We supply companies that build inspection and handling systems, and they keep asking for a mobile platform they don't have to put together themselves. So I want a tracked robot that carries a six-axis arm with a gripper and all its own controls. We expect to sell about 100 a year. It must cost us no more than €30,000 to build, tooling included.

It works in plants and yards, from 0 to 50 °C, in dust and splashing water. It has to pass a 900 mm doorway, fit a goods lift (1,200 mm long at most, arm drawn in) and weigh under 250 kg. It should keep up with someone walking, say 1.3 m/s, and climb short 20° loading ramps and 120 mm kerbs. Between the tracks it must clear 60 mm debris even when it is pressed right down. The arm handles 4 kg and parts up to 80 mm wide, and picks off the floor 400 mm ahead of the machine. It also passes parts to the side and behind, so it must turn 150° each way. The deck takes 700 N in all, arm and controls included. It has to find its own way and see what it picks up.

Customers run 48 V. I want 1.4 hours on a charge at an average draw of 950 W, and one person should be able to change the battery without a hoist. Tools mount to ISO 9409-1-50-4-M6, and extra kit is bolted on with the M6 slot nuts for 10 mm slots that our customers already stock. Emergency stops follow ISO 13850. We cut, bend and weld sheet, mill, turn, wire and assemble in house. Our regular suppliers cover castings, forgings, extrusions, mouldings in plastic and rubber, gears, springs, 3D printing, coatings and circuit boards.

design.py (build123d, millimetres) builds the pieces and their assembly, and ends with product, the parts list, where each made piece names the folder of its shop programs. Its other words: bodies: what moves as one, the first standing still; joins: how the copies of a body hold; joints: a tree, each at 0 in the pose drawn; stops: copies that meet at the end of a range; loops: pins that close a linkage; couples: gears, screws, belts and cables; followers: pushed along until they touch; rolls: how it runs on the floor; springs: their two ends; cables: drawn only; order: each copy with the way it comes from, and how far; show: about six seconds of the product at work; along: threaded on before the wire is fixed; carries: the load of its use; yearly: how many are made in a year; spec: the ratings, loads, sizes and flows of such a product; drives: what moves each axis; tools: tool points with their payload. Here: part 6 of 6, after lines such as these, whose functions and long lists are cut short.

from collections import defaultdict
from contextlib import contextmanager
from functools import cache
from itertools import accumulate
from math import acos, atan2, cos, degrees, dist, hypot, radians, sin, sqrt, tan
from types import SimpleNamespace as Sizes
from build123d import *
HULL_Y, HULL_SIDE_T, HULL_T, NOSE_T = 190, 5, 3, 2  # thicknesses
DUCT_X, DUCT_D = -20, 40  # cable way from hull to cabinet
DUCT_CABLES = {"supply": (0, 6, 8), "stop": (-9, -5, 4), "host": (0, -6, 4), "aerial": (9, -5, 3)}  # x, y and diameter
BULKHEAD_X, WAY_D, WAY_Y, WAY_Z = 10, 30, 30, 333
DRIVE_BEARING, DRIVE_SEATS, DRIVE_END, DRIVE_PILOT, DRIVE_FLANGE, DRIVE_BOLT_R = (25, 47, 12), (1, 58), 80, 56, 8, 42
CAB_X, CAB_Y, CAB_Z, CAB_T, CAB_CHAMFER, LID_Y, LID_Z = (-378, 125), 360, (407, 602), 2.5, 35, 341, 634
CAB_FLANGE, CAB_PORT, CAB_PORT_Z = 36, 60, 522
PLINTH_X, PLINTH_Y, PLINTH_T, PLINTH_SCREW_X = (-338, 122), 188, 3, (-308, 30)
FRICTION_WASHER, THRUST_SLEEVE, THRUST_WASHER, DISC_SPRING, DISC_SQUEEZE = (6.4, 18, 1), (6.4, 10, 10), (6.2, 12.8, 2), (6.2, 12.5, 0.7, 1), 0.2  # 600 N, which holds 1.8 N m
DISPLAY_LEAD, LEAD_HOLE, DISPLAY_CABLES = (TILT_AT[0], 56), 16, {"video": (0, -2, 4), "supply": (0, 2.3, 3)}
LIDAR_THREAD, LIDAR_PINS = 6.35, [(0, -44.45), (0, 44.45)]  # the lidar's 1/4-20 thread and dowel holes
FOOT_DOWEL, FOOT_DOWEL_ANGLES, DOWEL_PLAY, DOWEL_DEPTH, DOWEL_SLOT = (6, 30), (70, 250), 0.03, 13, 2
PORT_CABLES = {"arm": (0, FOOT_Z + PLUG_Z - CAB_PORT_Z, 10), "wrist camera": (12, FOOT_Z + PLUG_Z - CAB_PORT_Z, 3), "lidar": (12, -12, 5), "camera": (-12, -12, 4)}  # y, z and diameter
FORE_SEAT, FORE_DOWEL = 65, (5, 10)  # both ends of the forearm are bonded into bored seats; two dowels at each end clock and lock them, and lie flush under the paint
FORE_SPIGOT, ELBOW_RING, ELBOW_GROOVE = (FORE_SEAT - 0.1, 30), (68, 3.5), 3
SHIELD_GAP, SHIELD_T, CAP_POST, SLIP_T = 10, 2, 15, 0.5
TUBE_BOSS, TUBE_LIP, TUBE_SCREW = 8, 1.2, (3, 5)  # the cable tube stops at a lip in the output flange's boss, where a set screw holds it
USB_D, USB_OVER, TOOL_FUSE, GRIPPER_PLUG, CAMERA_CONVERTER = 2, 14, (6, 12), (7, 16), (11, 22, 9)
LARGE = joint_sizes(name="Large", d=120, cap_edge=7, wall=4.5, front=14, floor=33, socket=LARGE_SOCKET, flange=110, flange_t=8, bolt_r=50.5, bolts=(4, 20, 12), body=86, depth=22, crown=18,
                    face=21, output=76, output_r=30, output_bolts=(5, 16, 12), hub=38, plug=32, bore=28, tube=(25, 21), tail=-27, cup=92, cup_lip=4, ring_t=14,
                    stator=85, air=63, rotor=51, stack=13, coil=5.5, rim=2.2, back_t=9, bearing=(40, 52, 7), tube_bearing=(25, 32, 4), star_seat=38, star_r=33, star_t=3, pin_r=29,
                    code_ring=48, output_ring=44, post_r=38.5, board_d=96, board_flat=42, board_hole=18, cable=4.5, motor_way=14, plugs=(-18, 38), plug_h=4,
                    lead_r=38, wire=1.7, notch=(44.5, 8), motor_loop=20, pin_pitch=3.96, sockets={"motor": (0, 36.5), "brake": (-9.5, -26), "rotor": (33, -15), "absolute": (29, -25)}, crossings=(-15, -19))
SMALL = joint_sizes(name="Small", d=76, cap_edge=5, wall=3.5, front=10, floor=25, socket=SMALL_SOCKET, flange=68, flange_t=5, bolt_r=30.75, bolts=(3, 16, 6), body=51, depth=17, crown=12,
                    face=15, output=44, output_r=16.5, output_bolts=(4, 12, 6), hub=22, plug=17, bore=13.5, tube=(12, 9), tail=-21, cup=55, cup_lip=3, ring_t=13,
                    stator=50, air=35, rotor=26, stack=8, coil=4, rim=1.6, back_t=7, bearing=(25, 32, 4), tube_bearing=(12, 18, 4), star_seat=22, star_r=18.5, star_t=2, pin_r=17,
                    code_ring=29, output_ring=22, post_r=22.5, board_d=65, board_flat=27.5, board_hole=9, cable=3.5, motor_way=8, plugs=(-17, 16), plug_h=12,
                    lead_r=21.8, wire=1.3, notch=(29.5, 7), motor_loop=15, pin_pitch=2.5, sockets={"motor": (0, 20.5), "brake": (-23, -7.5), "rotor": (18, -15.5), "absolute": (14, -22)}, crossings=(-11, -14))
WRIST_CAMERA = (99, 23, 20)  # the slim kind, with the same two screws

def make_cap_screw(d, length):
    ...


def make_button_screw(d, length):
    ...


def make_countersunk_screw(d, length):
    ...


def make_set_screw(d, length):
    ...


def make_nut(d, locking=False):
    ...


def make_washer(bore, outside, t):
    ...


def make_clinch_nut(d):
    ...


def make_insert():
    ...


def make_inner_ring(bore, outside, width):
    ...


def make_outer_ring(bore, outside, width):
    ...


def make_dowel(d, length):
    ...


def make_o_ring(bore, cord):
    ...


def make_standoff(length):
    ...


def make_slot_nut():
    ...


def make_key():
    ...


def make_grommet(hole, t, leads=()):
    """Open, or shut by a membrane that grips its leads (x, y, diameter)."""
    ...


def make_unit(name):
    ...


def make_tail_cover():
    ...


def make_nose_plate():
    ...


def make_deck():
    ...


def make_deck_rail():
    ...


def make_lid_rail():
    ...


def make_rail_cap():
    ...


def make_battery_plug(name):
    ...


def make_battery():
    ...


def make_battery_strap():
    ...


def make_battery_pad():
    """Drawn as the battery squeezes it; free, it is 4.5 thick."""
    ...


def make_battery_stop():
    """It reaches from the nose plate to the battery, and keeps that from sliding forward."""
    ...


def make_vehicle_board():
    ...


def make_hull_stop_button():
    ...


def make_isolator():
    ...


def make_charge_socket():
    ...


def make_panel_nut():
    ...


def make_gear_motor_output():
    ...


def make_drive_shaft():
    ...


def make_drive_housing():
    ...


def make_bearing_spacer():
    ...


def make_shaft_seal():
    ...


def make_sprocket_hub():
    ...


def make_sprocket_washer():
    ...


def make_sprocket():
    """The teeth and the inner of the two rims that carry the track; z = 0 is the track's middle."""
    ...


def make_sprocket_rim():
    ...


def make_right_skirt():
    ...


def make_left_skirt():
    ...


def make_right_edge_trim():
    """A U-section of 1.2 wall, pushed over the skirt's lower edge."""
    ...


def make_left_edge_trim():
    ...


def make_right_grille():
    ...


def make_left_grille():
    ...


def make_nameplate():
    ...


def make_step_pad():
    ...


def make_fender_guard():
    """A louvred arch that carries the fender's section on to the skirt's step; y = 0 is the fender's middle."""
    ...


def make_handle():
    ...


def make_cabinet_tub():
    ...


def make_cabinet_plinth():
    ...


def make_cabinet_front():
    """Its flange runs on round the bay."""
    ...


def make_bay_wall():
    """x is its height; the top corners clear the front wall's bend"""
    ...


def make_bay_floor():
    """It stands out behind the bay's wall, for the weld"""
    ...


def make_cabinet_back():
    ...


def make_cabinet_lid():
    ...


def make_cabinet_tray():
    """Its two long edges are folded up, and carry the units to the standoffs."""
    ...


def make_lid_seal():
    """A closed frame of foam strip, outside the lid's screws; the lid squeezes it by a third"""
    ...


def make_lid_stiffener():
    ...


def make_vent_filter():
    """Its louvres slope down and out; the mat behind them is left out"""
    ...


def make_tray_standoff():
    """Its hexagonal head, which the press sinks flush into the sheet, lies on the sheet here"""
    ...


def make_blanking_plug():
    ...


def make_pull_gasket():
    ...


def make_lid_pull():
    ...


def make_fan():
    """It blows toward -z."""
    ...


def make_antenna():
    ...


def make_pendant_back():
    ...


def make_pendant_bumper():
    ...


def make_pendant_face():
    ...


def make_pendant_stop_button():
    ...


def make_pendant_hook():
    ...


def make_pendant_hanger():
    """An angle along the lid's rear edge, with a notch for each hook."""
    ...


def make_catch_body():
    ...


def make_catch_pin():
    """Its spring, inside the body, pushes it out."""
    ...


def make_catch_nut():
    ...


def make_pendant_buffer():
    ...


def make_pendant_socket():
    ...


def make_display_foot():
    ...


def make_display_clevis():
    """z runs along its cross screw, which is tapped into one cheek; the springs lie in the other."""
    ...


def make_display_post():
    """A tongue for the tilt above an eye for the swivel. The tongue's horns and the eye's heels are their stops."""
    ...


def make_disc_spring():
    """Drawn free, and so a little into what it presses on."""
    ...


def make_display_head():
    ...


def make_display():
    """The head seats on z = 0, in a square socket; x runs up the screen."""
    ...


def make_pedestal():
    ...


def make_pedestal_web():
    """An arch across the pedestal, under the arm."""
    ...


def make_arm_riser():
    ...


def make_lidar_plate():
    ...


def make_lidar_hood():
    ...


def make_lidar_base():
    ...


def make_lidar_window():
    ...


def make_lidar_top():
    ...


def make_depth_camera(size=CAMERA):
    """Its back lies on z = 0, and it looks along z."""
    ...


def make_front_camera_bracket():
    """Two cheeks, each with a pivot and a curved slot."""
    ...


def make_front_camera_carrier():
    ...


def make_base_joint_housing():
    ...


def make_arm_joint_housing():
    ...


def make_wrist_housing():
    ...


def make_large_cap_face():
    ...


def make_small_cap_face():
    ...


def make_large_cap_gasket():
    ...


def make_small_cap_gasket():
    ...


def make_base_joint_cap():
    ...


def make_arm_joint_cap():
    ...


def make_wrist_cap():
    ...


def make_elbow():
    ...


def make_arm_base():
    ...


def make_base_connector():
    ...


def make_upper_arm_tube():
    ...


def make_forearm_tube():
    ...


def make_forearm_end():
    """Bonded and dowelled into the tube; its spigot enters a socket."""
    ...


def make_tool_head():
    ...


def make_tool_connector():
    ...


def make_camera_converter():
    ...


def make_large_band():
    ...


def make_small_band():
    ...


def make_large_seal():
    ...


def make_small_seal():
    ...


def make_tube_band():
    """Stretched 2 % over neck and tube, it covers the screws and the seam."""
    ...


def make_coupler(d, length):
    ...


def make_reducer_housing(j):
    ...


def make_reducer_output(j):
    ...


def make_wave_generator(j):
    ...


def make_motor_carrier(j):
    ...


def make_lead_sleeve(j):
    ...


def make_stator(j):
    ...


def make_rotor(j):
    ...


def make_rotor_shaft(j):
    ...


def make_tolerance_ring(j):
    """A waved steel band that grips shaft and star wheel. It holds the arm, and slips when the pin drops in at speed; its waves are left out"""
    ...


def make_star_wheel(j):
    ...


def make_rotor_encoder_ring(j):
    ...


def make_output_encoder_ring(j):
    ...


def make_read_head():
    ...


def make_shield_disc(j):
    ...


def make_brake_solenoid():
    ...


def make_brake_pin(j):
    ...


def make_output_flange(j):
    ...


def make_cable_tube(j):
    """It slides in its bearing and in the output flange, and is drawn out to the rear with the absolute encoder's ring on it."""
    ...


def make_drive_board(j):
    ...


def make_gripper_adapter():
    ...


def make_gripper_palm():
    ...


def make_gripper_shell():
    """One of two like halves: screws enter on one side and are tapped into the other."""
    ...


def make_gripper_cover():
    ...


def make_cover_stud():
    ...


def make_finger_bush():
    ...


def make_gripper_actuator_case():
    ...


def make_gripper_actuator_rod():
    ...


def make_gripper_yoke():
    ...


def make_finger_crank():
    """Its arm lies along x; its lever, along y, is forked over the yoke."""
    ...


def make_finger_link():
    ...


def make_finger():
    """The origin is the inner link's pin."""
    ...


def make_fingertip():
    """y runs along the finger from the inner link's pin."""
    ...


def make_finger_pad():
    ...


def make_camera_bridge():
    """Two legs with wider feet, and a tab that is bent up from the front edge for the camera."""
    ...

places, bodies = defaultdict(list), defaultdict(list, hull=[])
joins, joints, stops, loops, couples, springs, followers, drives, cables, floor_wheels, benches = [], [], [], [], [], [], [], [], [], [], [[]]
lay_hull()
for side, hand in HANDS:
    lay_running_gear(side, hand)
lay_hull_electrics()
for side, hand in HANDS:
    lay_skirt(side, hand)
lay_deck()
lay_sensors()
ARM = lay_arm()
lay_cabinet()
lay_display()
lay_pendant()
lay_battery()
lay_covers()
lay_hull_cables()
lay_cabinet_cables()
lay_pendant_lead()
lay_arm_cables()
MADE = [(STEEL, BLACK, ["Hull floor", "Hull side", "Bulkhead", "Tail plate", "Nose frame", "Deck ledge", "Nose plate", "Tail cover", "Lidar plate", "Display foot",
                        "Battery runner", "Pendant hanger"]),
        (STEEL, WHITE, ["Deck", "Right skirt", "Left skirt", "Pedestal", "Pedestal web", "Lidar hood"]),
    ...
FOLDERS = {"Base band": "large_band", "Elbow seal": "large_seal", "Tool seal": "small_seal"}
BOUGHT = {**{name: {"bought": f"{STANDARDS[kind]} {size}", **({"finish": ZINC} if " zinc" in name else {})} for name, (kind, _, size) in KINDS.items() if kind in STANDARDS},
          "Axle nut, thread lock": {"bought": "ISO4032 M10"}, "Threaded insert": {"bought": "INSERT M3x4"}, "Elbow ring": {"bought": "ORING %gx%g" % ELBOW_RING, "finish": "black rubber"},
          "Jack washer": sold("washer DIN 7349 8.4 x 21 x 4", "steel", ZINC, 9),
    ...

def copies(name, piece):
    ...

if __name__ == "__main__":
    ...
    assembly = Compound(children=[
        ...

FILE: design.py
        *copies("Track gear motor output", make_gear_motor_output()),  # Track gear motor output
        *copies("Drive housing", make_drive_housing()),  # Drive housing
        *copies("Drive shaft", make_drive_shaft()),  # Drive shaft
        *copies("Drive bearing inner ring", make_inner_ring(*DRIVE_BEARING)),  # Drive bearing inner ring
        *copies("Drive bearing outer ring", make_outer_ring(*DRIVE_BEARING)),  # Drive bearing outer ring
        *copies("Bearing spacer", make_bearing_spacer()),  # Bearing spacer
        *copies("Key", make_key()),  # Key
        *copies("Shaft seal", make_shaft_seal()),  # Shaft seal
        *copies("Cap screw M8x25", make_cap_screw(8, 25)),  # Cap screw M8x25
        *copies("Sprocket hub", make_sprocket_hub()),  # Sprocket hub
        *copies("Sprocket", make_sprocket()),  # Sprocket
        *copies("Cap screw M8x30", make_cap_screw(8, 30)),  # Cap screw M8x30
        *copies("Sprocket rim", make_sprocket_rim()),  # Sprocket rim
        *copies("Cap screw M6x20", make_cap_screw(6, 20)),  # Cap screw M6x20
        *copies("Sprocket washer", make_sprocket_washer()),  # Sprocket washer

        *copies("Cap screw M10x25, thread lock", make_cap_screw(10, 25)),  # Cap screw M10x25, thread lock
        *copies("Hull stop button", make_hull_stop_button()),  # Hull stop button
        *copies("Panel nut", make_panel_nut()),  # Panel nut
        *copies("Isolator", make_isolator()),  # Isolator
        *copies("Charge socket", make_charge_socket()),  # Charge socket
        *copies("Bulkhead grommet", make_grommet(WAY_D, HULL_T)),  # Bulkhead grommet
        *copies("Track drive", make_unit("Track drive")),  # Track drive
        *copies("Cap screw M4x10, thread lock", make_cap_screw(4, 10)),  # Cap screw M4x10, thread lock
        *copies("Main contactor", make_unit("Main contactor")),  # Main contactor
        *copies("Main fuse", make_unit("Main fuse")),  # Main fuse
        *copies("Branch fuses", make_unit("Branch fuses")),  # Branch fuses
        *copies("Drive fuses", make_unit("Drive fuses")),  # Drive fuses
        *copies("Charge fuse", make_unit("Charge fuse")),  # Charge fuse
        *copies("Radio receiver", make_unit("Radio receiver")),  # Radio receiver
        *copies("Standoff M3x10", make_standoff(SHIELD_GAP)),  # Standoff M3x10
        *copies("Vehicle board", make_vehicle_board()),  # Vehicle board
        *copies("Button screw M3x6, thread lock", make_button_screw(3, 6)),  # Button screw M3x6, thread lock
        *copies("Right skirt", make_right_skirt()),  # Right skirt
        *copies("Right edge trim", make_right_edge_trim()),  # Right edge trim
        *copies("Right grille", make_right_grille()),  # Right grille
        *copies("Threaded insert", make_insert()),  # Threaded insert
        *copies("Nameplate", make_nameplate()),  # Nameplate
        *copies("Step pad", make_step_pad()),  # Step pad
        *copies("Handle", make_handle()),  # Handle
        *copies("Button screw M5x12, thread lock", make_button_screw(5, 12)),  # Button screw M5x12, thread lock
        *copies("Fender guard", make_fender_guard()),  # Fender guard
        *copies("Button screw M4x8, thread lock", make_button_screw(4, 8)),  # Button screw M4x8, thread lock
        *copies("Button screw M5x10 zinc, thread lock", make_button_screw(5, 10)),  # Button screw M5x10 zinc, thread lock
        *copies("Button screw M5x12 zinc, thread lock", make_button_screw(5, 12)),  # Button screw M5x12 zinc, thread lock
        *copies("Left skirt", make_left_skirt()),  # Left skirt
        *copies("Left edge trim", make_left_edge_trim()),  # Left edge trim
        *copies("Left grille", make_left_grille()),  # Left grille
        *copies("Deck", make_deck()),  # Deck
        *copies("Deck cable seal", make_grommet(DUCT_D, HULL_T, tuple(DUCT_CABLES.values()))),  # Deck cable seal
        *copies("Plinth grommet", make_grommet(DUCT_D, PLINTH_T)),  # Plinth grommet
        *copies("Deck rail", make_deck_rail()),  # Deck rail
        *copies("Slot nut", make_slot_nut()),  # Slot nut
        *copies("Rail cap", make_rail_cap()),  # Rail cap
        *copies("Cap screw M5x20", make_cap_screw(5, 20)),  # Cap screw M5x20
        *copies("Lidar plate", make_lidar_plate()),  # Lidar plate
        *copies("Dowel pin 4x8", make_dowel(4, 8)),  # Dowel pin 4x8
        *copies("Lidar base", make_lidar_base()),  # Lidar base
        *copies("Lidar window", make_lidar_window()),  # Lidar window
        *copies("Lidar top", make_lidar_top()),  # Lidar top
        *copies("Lidar screw, thread lock", make_button_screw(LIDAR_THREAD, 9.5)),  # Lidar screw, thread lock
        *copies("Lidar hood", make_lidar_hood()),  # Lidar hood
        *copies("Clinch nut M3", make_clinch_nut(3)),  # Clinch nut M3
        *copies("Front camera bracket", make_front_camera_bracket()),  # Front camera bracket
        *copies("Front camera carrier", make_front_camera_carrier()),  # Front camera carrier
        *copies("Depth camera", make_depth_camera()),  # Depth camera
        *copies("Button screw M3x5, thread lock", make_button_screw(3, 5)),  # Button screw M3x5, thread lock
        *copies("Pedestal", make_pedestal()),  # Pedestal
        *copies("Pedestal web", make_pedestal_web()),  # Pedestal web
        *copies("Arm riser", make_arm_riser()),  # Arm riser
        *copies("Dowel pin 6x30", make_dowel(*FOOT_DOWEL)),  # Dowel pin 6x30
        *copies("Arm base", make_arm_base()),  # Arm base
        *copies("Cap screw M8x40", make_cap_screw(8, 40)),  # Cap screw M8x40
        *copies("Button screw M6x16", make_button_screw(6, 16)),  # Button screw M6x16
        *copies("Base connector", make_base_connector()),  # Base connector
        *copies("Cap screw M4x12", make_cap_screw(4, 12)),  # Cap screw M4x12
        *copies("Base joint housing", make_base_joint_housing()),  # Base joint housing
        *copies("Large reducer", make_reducer_housing(LARGE)),  # Large reducer
        *copies("Large reducer output", make_reducer_output(LARGE)),  # Large reducer output
        *copies("Large wave generator", make_wave_generator(LARGE)),  # Large wave generator
        *copies("Large rotor shaft", make_rotor_shaft(LARGE)),  # Large rotor shaft
        *copies("Large motor rotor", make_rotor(LARGE)),  # Large motor rotor
        *copies("Large motor carrier", make_motor_carrier(LARGE)),  # Large motor carrier
        *copies("Large rotor bearing inner ring", make_inner_ring(*LARGE.bearing)),  # Large rotor bearing inner ring
        *copies("Large rotor bearing outer ring", make_outer_ring(*LARGE.bearing)),  # Large rotor bearing outer ring
        *copies("Large motor stator", make_stator(LARGE)),  # Large motor stator
        *copies("Large tolerance ring", make_tolerance_ring(LARGE)),  # Large tolerance ring
        *copies("Large star wheel", make_star_wheel(LARGE)),  # Large star wheel
        *copies("Large rotor encoder ring", make_rotor_encoder_ring(LARGE)),  # Large rotor encoder ring
        *copies("Large cable tube", make_cable_tube(LARGE)),  # Large cable tube
        *copies("Large tube bearing inner ring", make_inner_ring(*LARGE.tube_bearing)),  # Large tube bearing inner ring
        *copies("Large tube bearing outer ring", make_outer_ring(*LARGE.tube_bearing)),  # Large tube bearing outer ring
        *copies("Large shield disc", make_shield_disc(LARGE)),  # Large shield disc
        *copies("Rotor encoder read head", make_read_head()),  # Rotor encoder read head
        *copies("Absolute encoder read head", make_read_head()),  # Absolute encoder read head
        *copies("Large brake solenoid", make_brake_solenoid()),  # Large brake solenoid
        *copies("Large brake pin", make_brake_pin(LARGE)),  # Large brake pin
        *copies("Standoff M3x15", make_standoff(CAP_POST)),  # Standoff M3x15
        *copies("Cap screw M4x20", make_cap_screw(4, 20)),  # Cap screw M4x20
        *copies("Large output flange", make_output_flange(LARGE)),  # Large output flange
        *copies("Large absolute encoder ring", make_output_encoder_ring(LARGE)),  # Large absolute encoder ring
        *copies("Large drive board", make_drive_board(LARGE)),  # Large drive board
        *copies("Large cap gasket", make_large_cap_gasket()),  # Large cap gasket
        *copies("Base joint cap", make_base_joint_cap()),  # Base joint cap
        *copies("Set screw M3x5, thread lock", make_set_screw(*TUBE_SCREW)),  # Set screw M3x5, thread lock
        *copies("Large lead sleeve", make_lead_sleeve(LARGE)),  # Large lead sleeve
        *copies("Small lead sleeve", make_lead_sleeve(SMALL)),  # Small lead sleeve
        *copies("Forearm dowel", make_dowel(*FORE_DOWEL)),  # Forearm dowel
        *copies("Arm joint housing", make_arm_joint_housing()),  # Arm joint housing
        *copies("Arm joint cap", make_arm_joint_cap()),  # Arm joint cap
        *copies("Countersunk screw M4x16", make_countersunk_screw(4, 16)),  # Countersunk screw M4x16
        *copies("Large seal", make_large_seal()),  # Large seal
        *copies("Elbow seal", make_large_seal()),  # Elbow seal
        *copies("Large band", make_large_band()),  # Large band
        *copies("Upper arm tube", make_upper_arm_tube()),  # Upper arm tube
        *copies("Countersunk screw M5x12", make_countersunk_screw(5, 12)),  # Countersunk screw M5x12
        *copies("Tube band", make_tube_band()),  # Tube band
        *copies("Elbow", make_elbow()),  # Elbow
        *copies("Forearm tube", make_forearm_tube()),  # Forearm tube
        *copies("Forearm end", make_forearm_end()),  # Forearm end
        *copies("Countersunk screw M3x10", make_countersunk_screw(3, 10)),  # Countersunk screw M3x10
        *copies("Small seal", make_small_seal()),  # Small seal
        *copies("Tool seal", make_small_seal()),  # Tool seal
        *copies("Elbow ring", make_o_ring(*ELBOW_RING)),  # Elbow ring
        *copies("Small band", make_small_band()),  # Small band
        *copies("Wrist housing", make_wrist_housing()),  # Wrist housing
        *copies("Small reducer", make_reducer_housing(SMALL)),  # Small reducer
        *copies("Small reducer output", make_reducer_output(SMALL)),  # Small reducer output
        *copies("Small wave generator", make_wave_generator(SMALL)),  # Small wave generator
        *copies("Small rotor shaft", make_rotor_shaft(SMALL)),  # Small rotor shaft
        *copies("Small motor rotor", make_rotor(SMALL)),  # Small motor rotor
        *copies("Small motor carrier", make_motor_carrier(SMALL)),  # Small motor carrier
        *copies("Small rotor bearing inner ring", make_inner_ring(*SMALL.bearing)),  # Small rotor bearing inner ring
        *copies("Small rotor bearing outer ring", make_outer_ring(*SMALL.bearing)),  # Small rotor bearing outer ring
        *copies("Small motor stator", make_stator(SMALL)),  # Small motor stator
        *copies("Small tolerance ring", make_tolerance_ring(SMALL)),  # Small tolerance ring
        *copies("Small star wheel", make_star_wheel(SMALL)),  # Small star wheel
        *copies("Small rotor encoder ring", make_rotor_encoder_ring(SMALL)),  # Small rotor encoder ring
        *copies("Small cable tube", make_cable_tube(SMALL)),  # Small cable tube
        *copies("Small tube bearing inner ring", make_inner_ring(*SMALL.tube_bearing)),  # Small tube bearing inner ring
        *copies("Small tube bearing outer ring", make_outer_ring(*SMALL.tube_bearing)),  # Small tube bearing outer ring
        *copies("Small shield disc", make_shield_disc(SMALL)),  # Small shield disc
        *copies("Small brake solenoid", make_brake_solenoid()),  # Small brake solenoid
        *copies("Small brake pin", make_brake_pin(SMALL)),  # Small brake pin
        *copies("Cap screw M3x16", make_cap_screw(3, 16)),  # Cap screw M3x16
        *copies("Small output flange", make_output_flange(SMALL)),  # Small output flange
        *copies("Small absolute encoder ring", make_output_encoder_ring(SMALL)),  # Small absolute encoder ring
        *copies("Small drive board", make_drive_board(SMALL)),  # Small drive board
        *copies("Small cap gasket", make_small_cap_gasket()),  # Small cap gasket
        *copies("Wrist cap", make_wrist_cap()),  # Wrist cap
        *copies("Large cap face", make_large_cap_face()),  # Large cap face
        *copies("Small cap face", make_small_cap_face()),  # Small cap face
        *copies("Tool head", make_tool_head()),  # Tool head
        *copies("Tool connector", make_tool_connector()),  # Tool connector
        *copies("Camera converter", make_camera_converter()),  # Camera converter
        *copies("Tool fuse", make_coupler(*TOOL_FUSE)),  # Tool fuse
        *copies("Gripper plug", make_coupler(*GRIPPER_PLUG)),  # Gripper plug
        *copies("Base band", make_large_band()),  # Base band
        *copies("Dowel pin 6x16", make_dowel(6, 16)),  # Dowel pin 6x16
        *copies("Dowel pin 6x14", make_dowel(6, 14)),  # Dowel pin 6x14
        *copies("Gripper adapter", make_gripper_adapter()),  # Gripper adapter
        *copies("Cap screw M6x12, thread lock", make_cap_screw(6, 12)),  # Cap screw M6x12, thread lock
        *copies("Gripper shell", make_gripper_shell()),  # Gripper shell
        *copies("Dowel pin 5x40", make_dowel(5, 40)),  # Dowel pin 5x40
        *copies("Gripper actuator", make_gripper_actuator_case()),  # Gripper actuator
        *copies("Gripper actuator rod", make_gripper_actuator_rod()),  # Gripper actuator rod
        *copies("Gripper yoke", make_gripper_yoke()),  # Gripper yoke
        *copies("Finger", make_finger()),  # Finger
        *copies("Fingertip", make_fingertip()),  # Fingertip
        *copies("Button screw M3x12, thread lock", make_button_screw(3, 12)),  # Button screw M3x12, thread lock
        *copies("Finger pad", make_finger_pad()),  # Finger pad
        *copies("Finger crank", make_finger_crank()),  # Finger crank
        *copies("Finger link", make_finger_link()),  # Finger link
        *copies("Dowel pin 5x28", make_dowel(5, 28)),  # Dowel pin 5x28
        *copies("Cap screw M4x25", make_cap_screw(4, 25)),  # Cap screw M4x25
        *copies("Gripper palm", make_gripper_palm()),  # Gripper palm
        *copies("Countersunk screw M4x12", make_countersunk_screw(4, 12)),  # Countersunk screw M4x12
        *copies("Wrist depth camera", make_depth_camera(WRIST_CAMERA)),  # Wrist depth camera
        *copies("Camera bridge", make_camera_bridge()),  # Camera bridge
        *copies("Button screw M3x8, thread lock", make_button_screw(3, 8)),  # Button screw M3x8, thread lock
        *copies("Gripper cover", make_gripper_cover()),  # Gripper cover
        *copies("Cover stud, thread lock", make_cover_stud()),  # Cover stud, thread lock
        *copies("Finger bush", make_finger_bush()),  # Finger bush
        *copies("Dowel pin 5x18", make_dowel(5, 18)),  # Dowel pin 5x18
        *copies("Dowel pin 5x30", make_dowel(5, 30)),  # Dowel pin 5x30
        *copies("Cabinet tub", make_cabinet_tub()),  # Cabinet tub
        *copies("Cabinet front", make_cabinet_front()),  # Cabinet front
        *copies("Bay wall", make_bay_wall()),  # Bay wall
        *copies("Bay floor", make_bay_floor()),  # Bay floor
        *copies("Cabinet back", make_cabinet_back()),  # Cabinet back
        *copies("Cabinet plinth", make_cabinet_plinth()),  # Cabinet plinth
        *copies("Floor cable seal", make_grommet(CAB_PORT, CAB_T, tuple(DUCT_CABLES.values()))),  # Floor cable seal
        *copies("Port cable seal", make_grommet(CAB_PORT, CAB_T, tuple(PORT_CABLES.values()))),  # Port cable seal
        *copies("Fan", make_fan()),  # Fan
        *copies("Vent filter", make_vent_filter()),  # Vent filter
        *copies("Button screw M4x12", make_button_screw(4, 12)),  # Button screw M4x12
        *copies("Button screw M4x16", make_button_screw(4, 16)),  # Button screw M4x16
        *copies("Lock nut M4", make_nut(4, True)),  # Lock nut M4
        *copies("Lid cable seal", make_grommet(LEAD_HOLE, CAB_T, tuple(DISPLAY_CABLES.values()))),  # Lid cable seal
        *copies("Lid seal", make_lid_seal()),  # Lid seal
        *copies("Lid stiffener", make_lid_stiffener()),  # Lid stiffener
        *copies("Pull gasket", make_pull_gasket()),  # Pull gasket
        *copies("Blanking plug", make_blanking_plug()),  # Blanking plug
        *copies("Cabinet stop button", make_hull_stop_button()),  # Cabinet stop button
        *copies("Tray standoff", make_tray_standoff()),  # Tray standoff
        *copies("Cabinet tray", make_cabinet_tray()),  # Cabinet tray
        *copies("Arm controller", make_unit("Arm controller")),  # Arm controller
        *copies("Computer", make_unit("Computer")),  # Computer
        *copies("Router", make_unit("Router")),  # Router
        *copies("Converter 24 V", make_unit("Converter 24 V")),  # Converter 24 V
        *copies("Converter 12 V", make_unit("Converter 12 V")),  # Converter 12 V
        *copies("CAN converter", make_unit("CAN converter")),  # CAN converter
        *copies("Terminal block", make_unit("Terminal block")),  # Terminal block
        *copies("Lidar interface", make_unit("Lidar interface")),  # Lidar interface
        *copies("Load fuses", make_unit("Load fuses")),  # Load fuses
        *copies("Cabinet lid", make_cabinet_lid()),  # Cabinet lid
        *copies("Lid pull", make_lid_pull()),  # Lid pull
        *copies("Antenna", make_antenna()),  # Antenna
        *copies("Lid rail", make_lid_rail()),  # Lid rail
        *copies("Pendant back", make_pendant_back()),  # Pendant back
        *copies("Pendant bumper", make_pendant_bumper()),  # Pendant bumper
        *copies("Pendant face", make_pendant_face()),  # Pendant face
        *copies("Pendant stop button", make_pendant_stop_button()),  # Pendant stop button
        *copies("Pendant hook", make_pendant_hook()),  # Pendant hook
        *copies("Pendant hanger", make_pendant_hanger()),  # Pendant hanger
        *copies("Pendant catch", make_catch_body()),  # Pendant catch
        *copies("Pendant catch pin", make_catch_pin()),  # Pendant catch pin
        *copies("Catch nut", make_catch_nut()),  # Catch nut
        *copies("Pendant buffer", make_pendant_buffer()),  # Pendant buffer
        *copies("Pendant socket", make_pendant_socket()),  # Pendant socket
        *copies("Display foot", make_display_foot()),  # Display foot
        *copies("Display clevis", make_display_clevis()),  # Display clevis
        *copies("Display post", make_display_post()),  # Display post
        *copies("Button screw M6x30, thread lock", make_button_screw(6, 30)),  # Button screw M6x30, thread lock
        *copies("Thrust washer", make_washer(*THRUST_WASHER)),  # Thrust washer
        *copies("Countersunk screw M6x16, thread lock", make_countersunk_screw(6, 16)),  # Countersunk screw M6x16, thread lock
        *copies("Friction washer", make_washer(*FRICTION_WASHER)),  # Friction washer
        *copies("Thrust sleeve", make_washer(*THRUST_SLEEVE)),  # Thrust sleeve
        *copies("Disc spring", make_disc_spring()),  # Disc spring
        *copies("Display", make_display()),  # Display
        *copies("Display head", make_display_head()),  # Display head
        *copies("Cap screw M6x45 zinc", make_cap_screw(6, 45)),  # Cap screw M6x45 zinc
        *copies("Lock nut M6", make_nut(6, True)),  # Lock nut M6
        *copies("Battery", make_battery()),  # Battery
        *copies("Battery plug", make_battery_plug("Battery plug")),  # Battery plug
        *copies("Charge plug", make_battery_plug("Charge plug")),  # Charge plug
        *copies("Battery pad", make_battery_pad()),  # Battery pad
        *copies("Battery stop", make_battery_stop()),  # Battery stop
        *copies("Battery strap", make_battery_strap()),  # Battery strap
        *copies("Cap screw M5x35, thread lock", make_cap_screw(5, 35)),  # Cap screw M5x35, thread lock
        *copies("Button screw M5x8 zinc, thread lock", make_button_screw(5, 8)),  # Button screw M5x8 zinc, thread lock
        *copies("Nose plate", make_nose_plate()),  # Nose plate
        *copies("Tail cover", make_tail_cover()),  # Tail cover
    ])

PICK, CARRY = {"J1": -19, "J2": -45, "J3": 90, "J4": 45, "J5": 0, "J6": 90}, {"J1": 40, "J2": -95, "J3": 140, "J4": -45, "J5": 60, "J6": -90}
HAND_OVER = {**CARRY, "J1": -150}  # the shoulder has passed through the cabinet's bay
product = {
    "name": "Tracked mobile robot with a six-axis arm and gripper",
    "yearly": 100,
    "pieces": {**{name: {"folder": FOLDERS.get(name, name.lower().replace(" ", "_")), "material": material, "finish": finish} for material, finish, names in MADE for name in names}, **BOUGHT},
    "bodies": dict(bodies),
    "joins": joins,
    "joints": joints,
    "stops": stops,
    "loops": loops,
    "couples": couples,
    "springs": springs,
    "followers": followers,
    "drives": drives,
    "rolls": {"along": [1, 0, 0], "wheels": floor_wheels, "driven_by": "right rear wheel"},  # the wheels run on the tracks, which the sprockets drive
    # Gripper, adapter and camera weigh 1.4 kg, so this load takes the arm's rated 5 kg and a little more. With the tool level it asks 14 to 16 N m of the wrist, and up to 120 of the shoulder:
    # over the reducers' rated 10 and 87, which hold for running without rest, and well under their peak. The controller allows that for moves, and sets the brakes to wait there.
    "tools": [{"on": "Gripper palm-1", "at": ARM.between_pads, "payload_kg": 4}],
    "carries": [{"on": ["Deck rail-1", "Deck rail-2"], "newtons": 700}],
    # Supply rails
    #   48 V, 70 A (125 A for seconds), 16 mm2: battery, main fuse of 100 A, isolator, contactor; then a 40 A fuse and 2 x 6 mm2 to each track drive, 20 A (50 A peak)
    #   48 V, 25 A, 2 x 4 mm2: ahead of the contactor, through a branch fuse to the cabinet's terminal block, so that the computer stays on at a stop
    #   48 V, 2 A: through the other branch fuse to the vehicle board, which makes 5 V 0.5 A and 3.3 V for itself and the radio receiver
    #   48 V, 10 A (16 A peak): arm controller, base connector, then from drive board to drive board; each board makes its own 12 V and 3.3 V. The controller slows moves to keep to that.
    #     Up to J3 each pole is a pair of 0.82 mm2 ETFE wires on two contacts of the plug, beside a CAN pair; from there one loom has the CAN pair and, for each pole, a pair of 0.33 mm2, which the wrist's contacts take
    #   24 V, 10 A: converter on the terminal block; 12 V, 20 A: second converter and 2 x 2.5 mm2 to the load fuses: 10 A for the computer, 2 A each for router, lidar interface and display, 1 A for the fan
    #   48 V, 2 A: from the J6 board through the tool fuse to the gripper, and to an isolated converter in the tool head that makes 5 V 1.2 A for the wrist camera
    #   Charging, 10 A: capped socket, blocking diode and 15 A fuse, battery's charge plug; the socket's pins are dead
    # Drivers and inputs
    #   Track motors: one track drive each; the orange cable has three phases and the brake pair, the green one the encoder
    #   Hull stop button: one contact lies in the loop of the contactor's coil, which the vehicle board switches; the other goes up to the arm controller's safety relays
    #   Track drives and CAN converter: the vehicle board's three CAN plugs; radio receiver: its serial plug, and a coaxial lead to the right antenna
    #   J1 to J6: motor, brake solenoid, rotor encoder and absolute encoder each have a lead to the joint's own drive board; in the phases 10 A (20 A peak) for J1 to J3, 3 A (5 A peak) for the wrist
    #   Cabinet stop button, and the pendant's through its coiled lead: to the same safety relays. They open the coil's loop at once, and drop the arm's 48 V after 0.5 s,
    #     in which the drives brake it to rest (stop category 1); the brake pins then fall into star wheels that stand still
    #   Gripper actuator: 48 V and CAN from the J6 board, through a plug behind the tool flange
    #   Wrist camera: USB data from the computer to the base connector, then one uncut, screened torsion pair through all six hollow shafts to the tool connector, where the 5 V join it
    #   Lidar: supply and Ethernet from its interface box; that and the left antenna: the router; front camera, display and CAN converter: the computer
    # The ties that hold the cables in hull and cabinet aren't drawn
    "cables": cables,
    "order": benches[0],
    "show": [{"move": {"right sprocket": 200, "left sprocket": 200, "J1": -19, "J2": -60, "J3": 70}, "seconds": 1.5},
             {"move": PICK, "seconds": 1.5},
             {"move": {**PICK, "gripper": 13}, "seconds": 0.6},
             {"move": CARRY, "seconds": 1.3},
             {"move": HAND_OVER, "seconds": 1.5},
             {"move": {**HAND_OVER, "gripper": 0}, "seconds": 0.5},
             {"move": {**CARRY, "J1": 0}, "seconds": 1.2},
             {"move": {"right sprocket": 0, "left sprocket": 0, "J1": 0, "J2": 0, "J3": 0, "J4": 0, "J5": 0, "J6": 0}, "seconds": 1.5}],
    "spec": {"grams": 188000, "volts": 48, "watts": 950, "run_hours": 1.4, "celsius": [0, 50]},
}
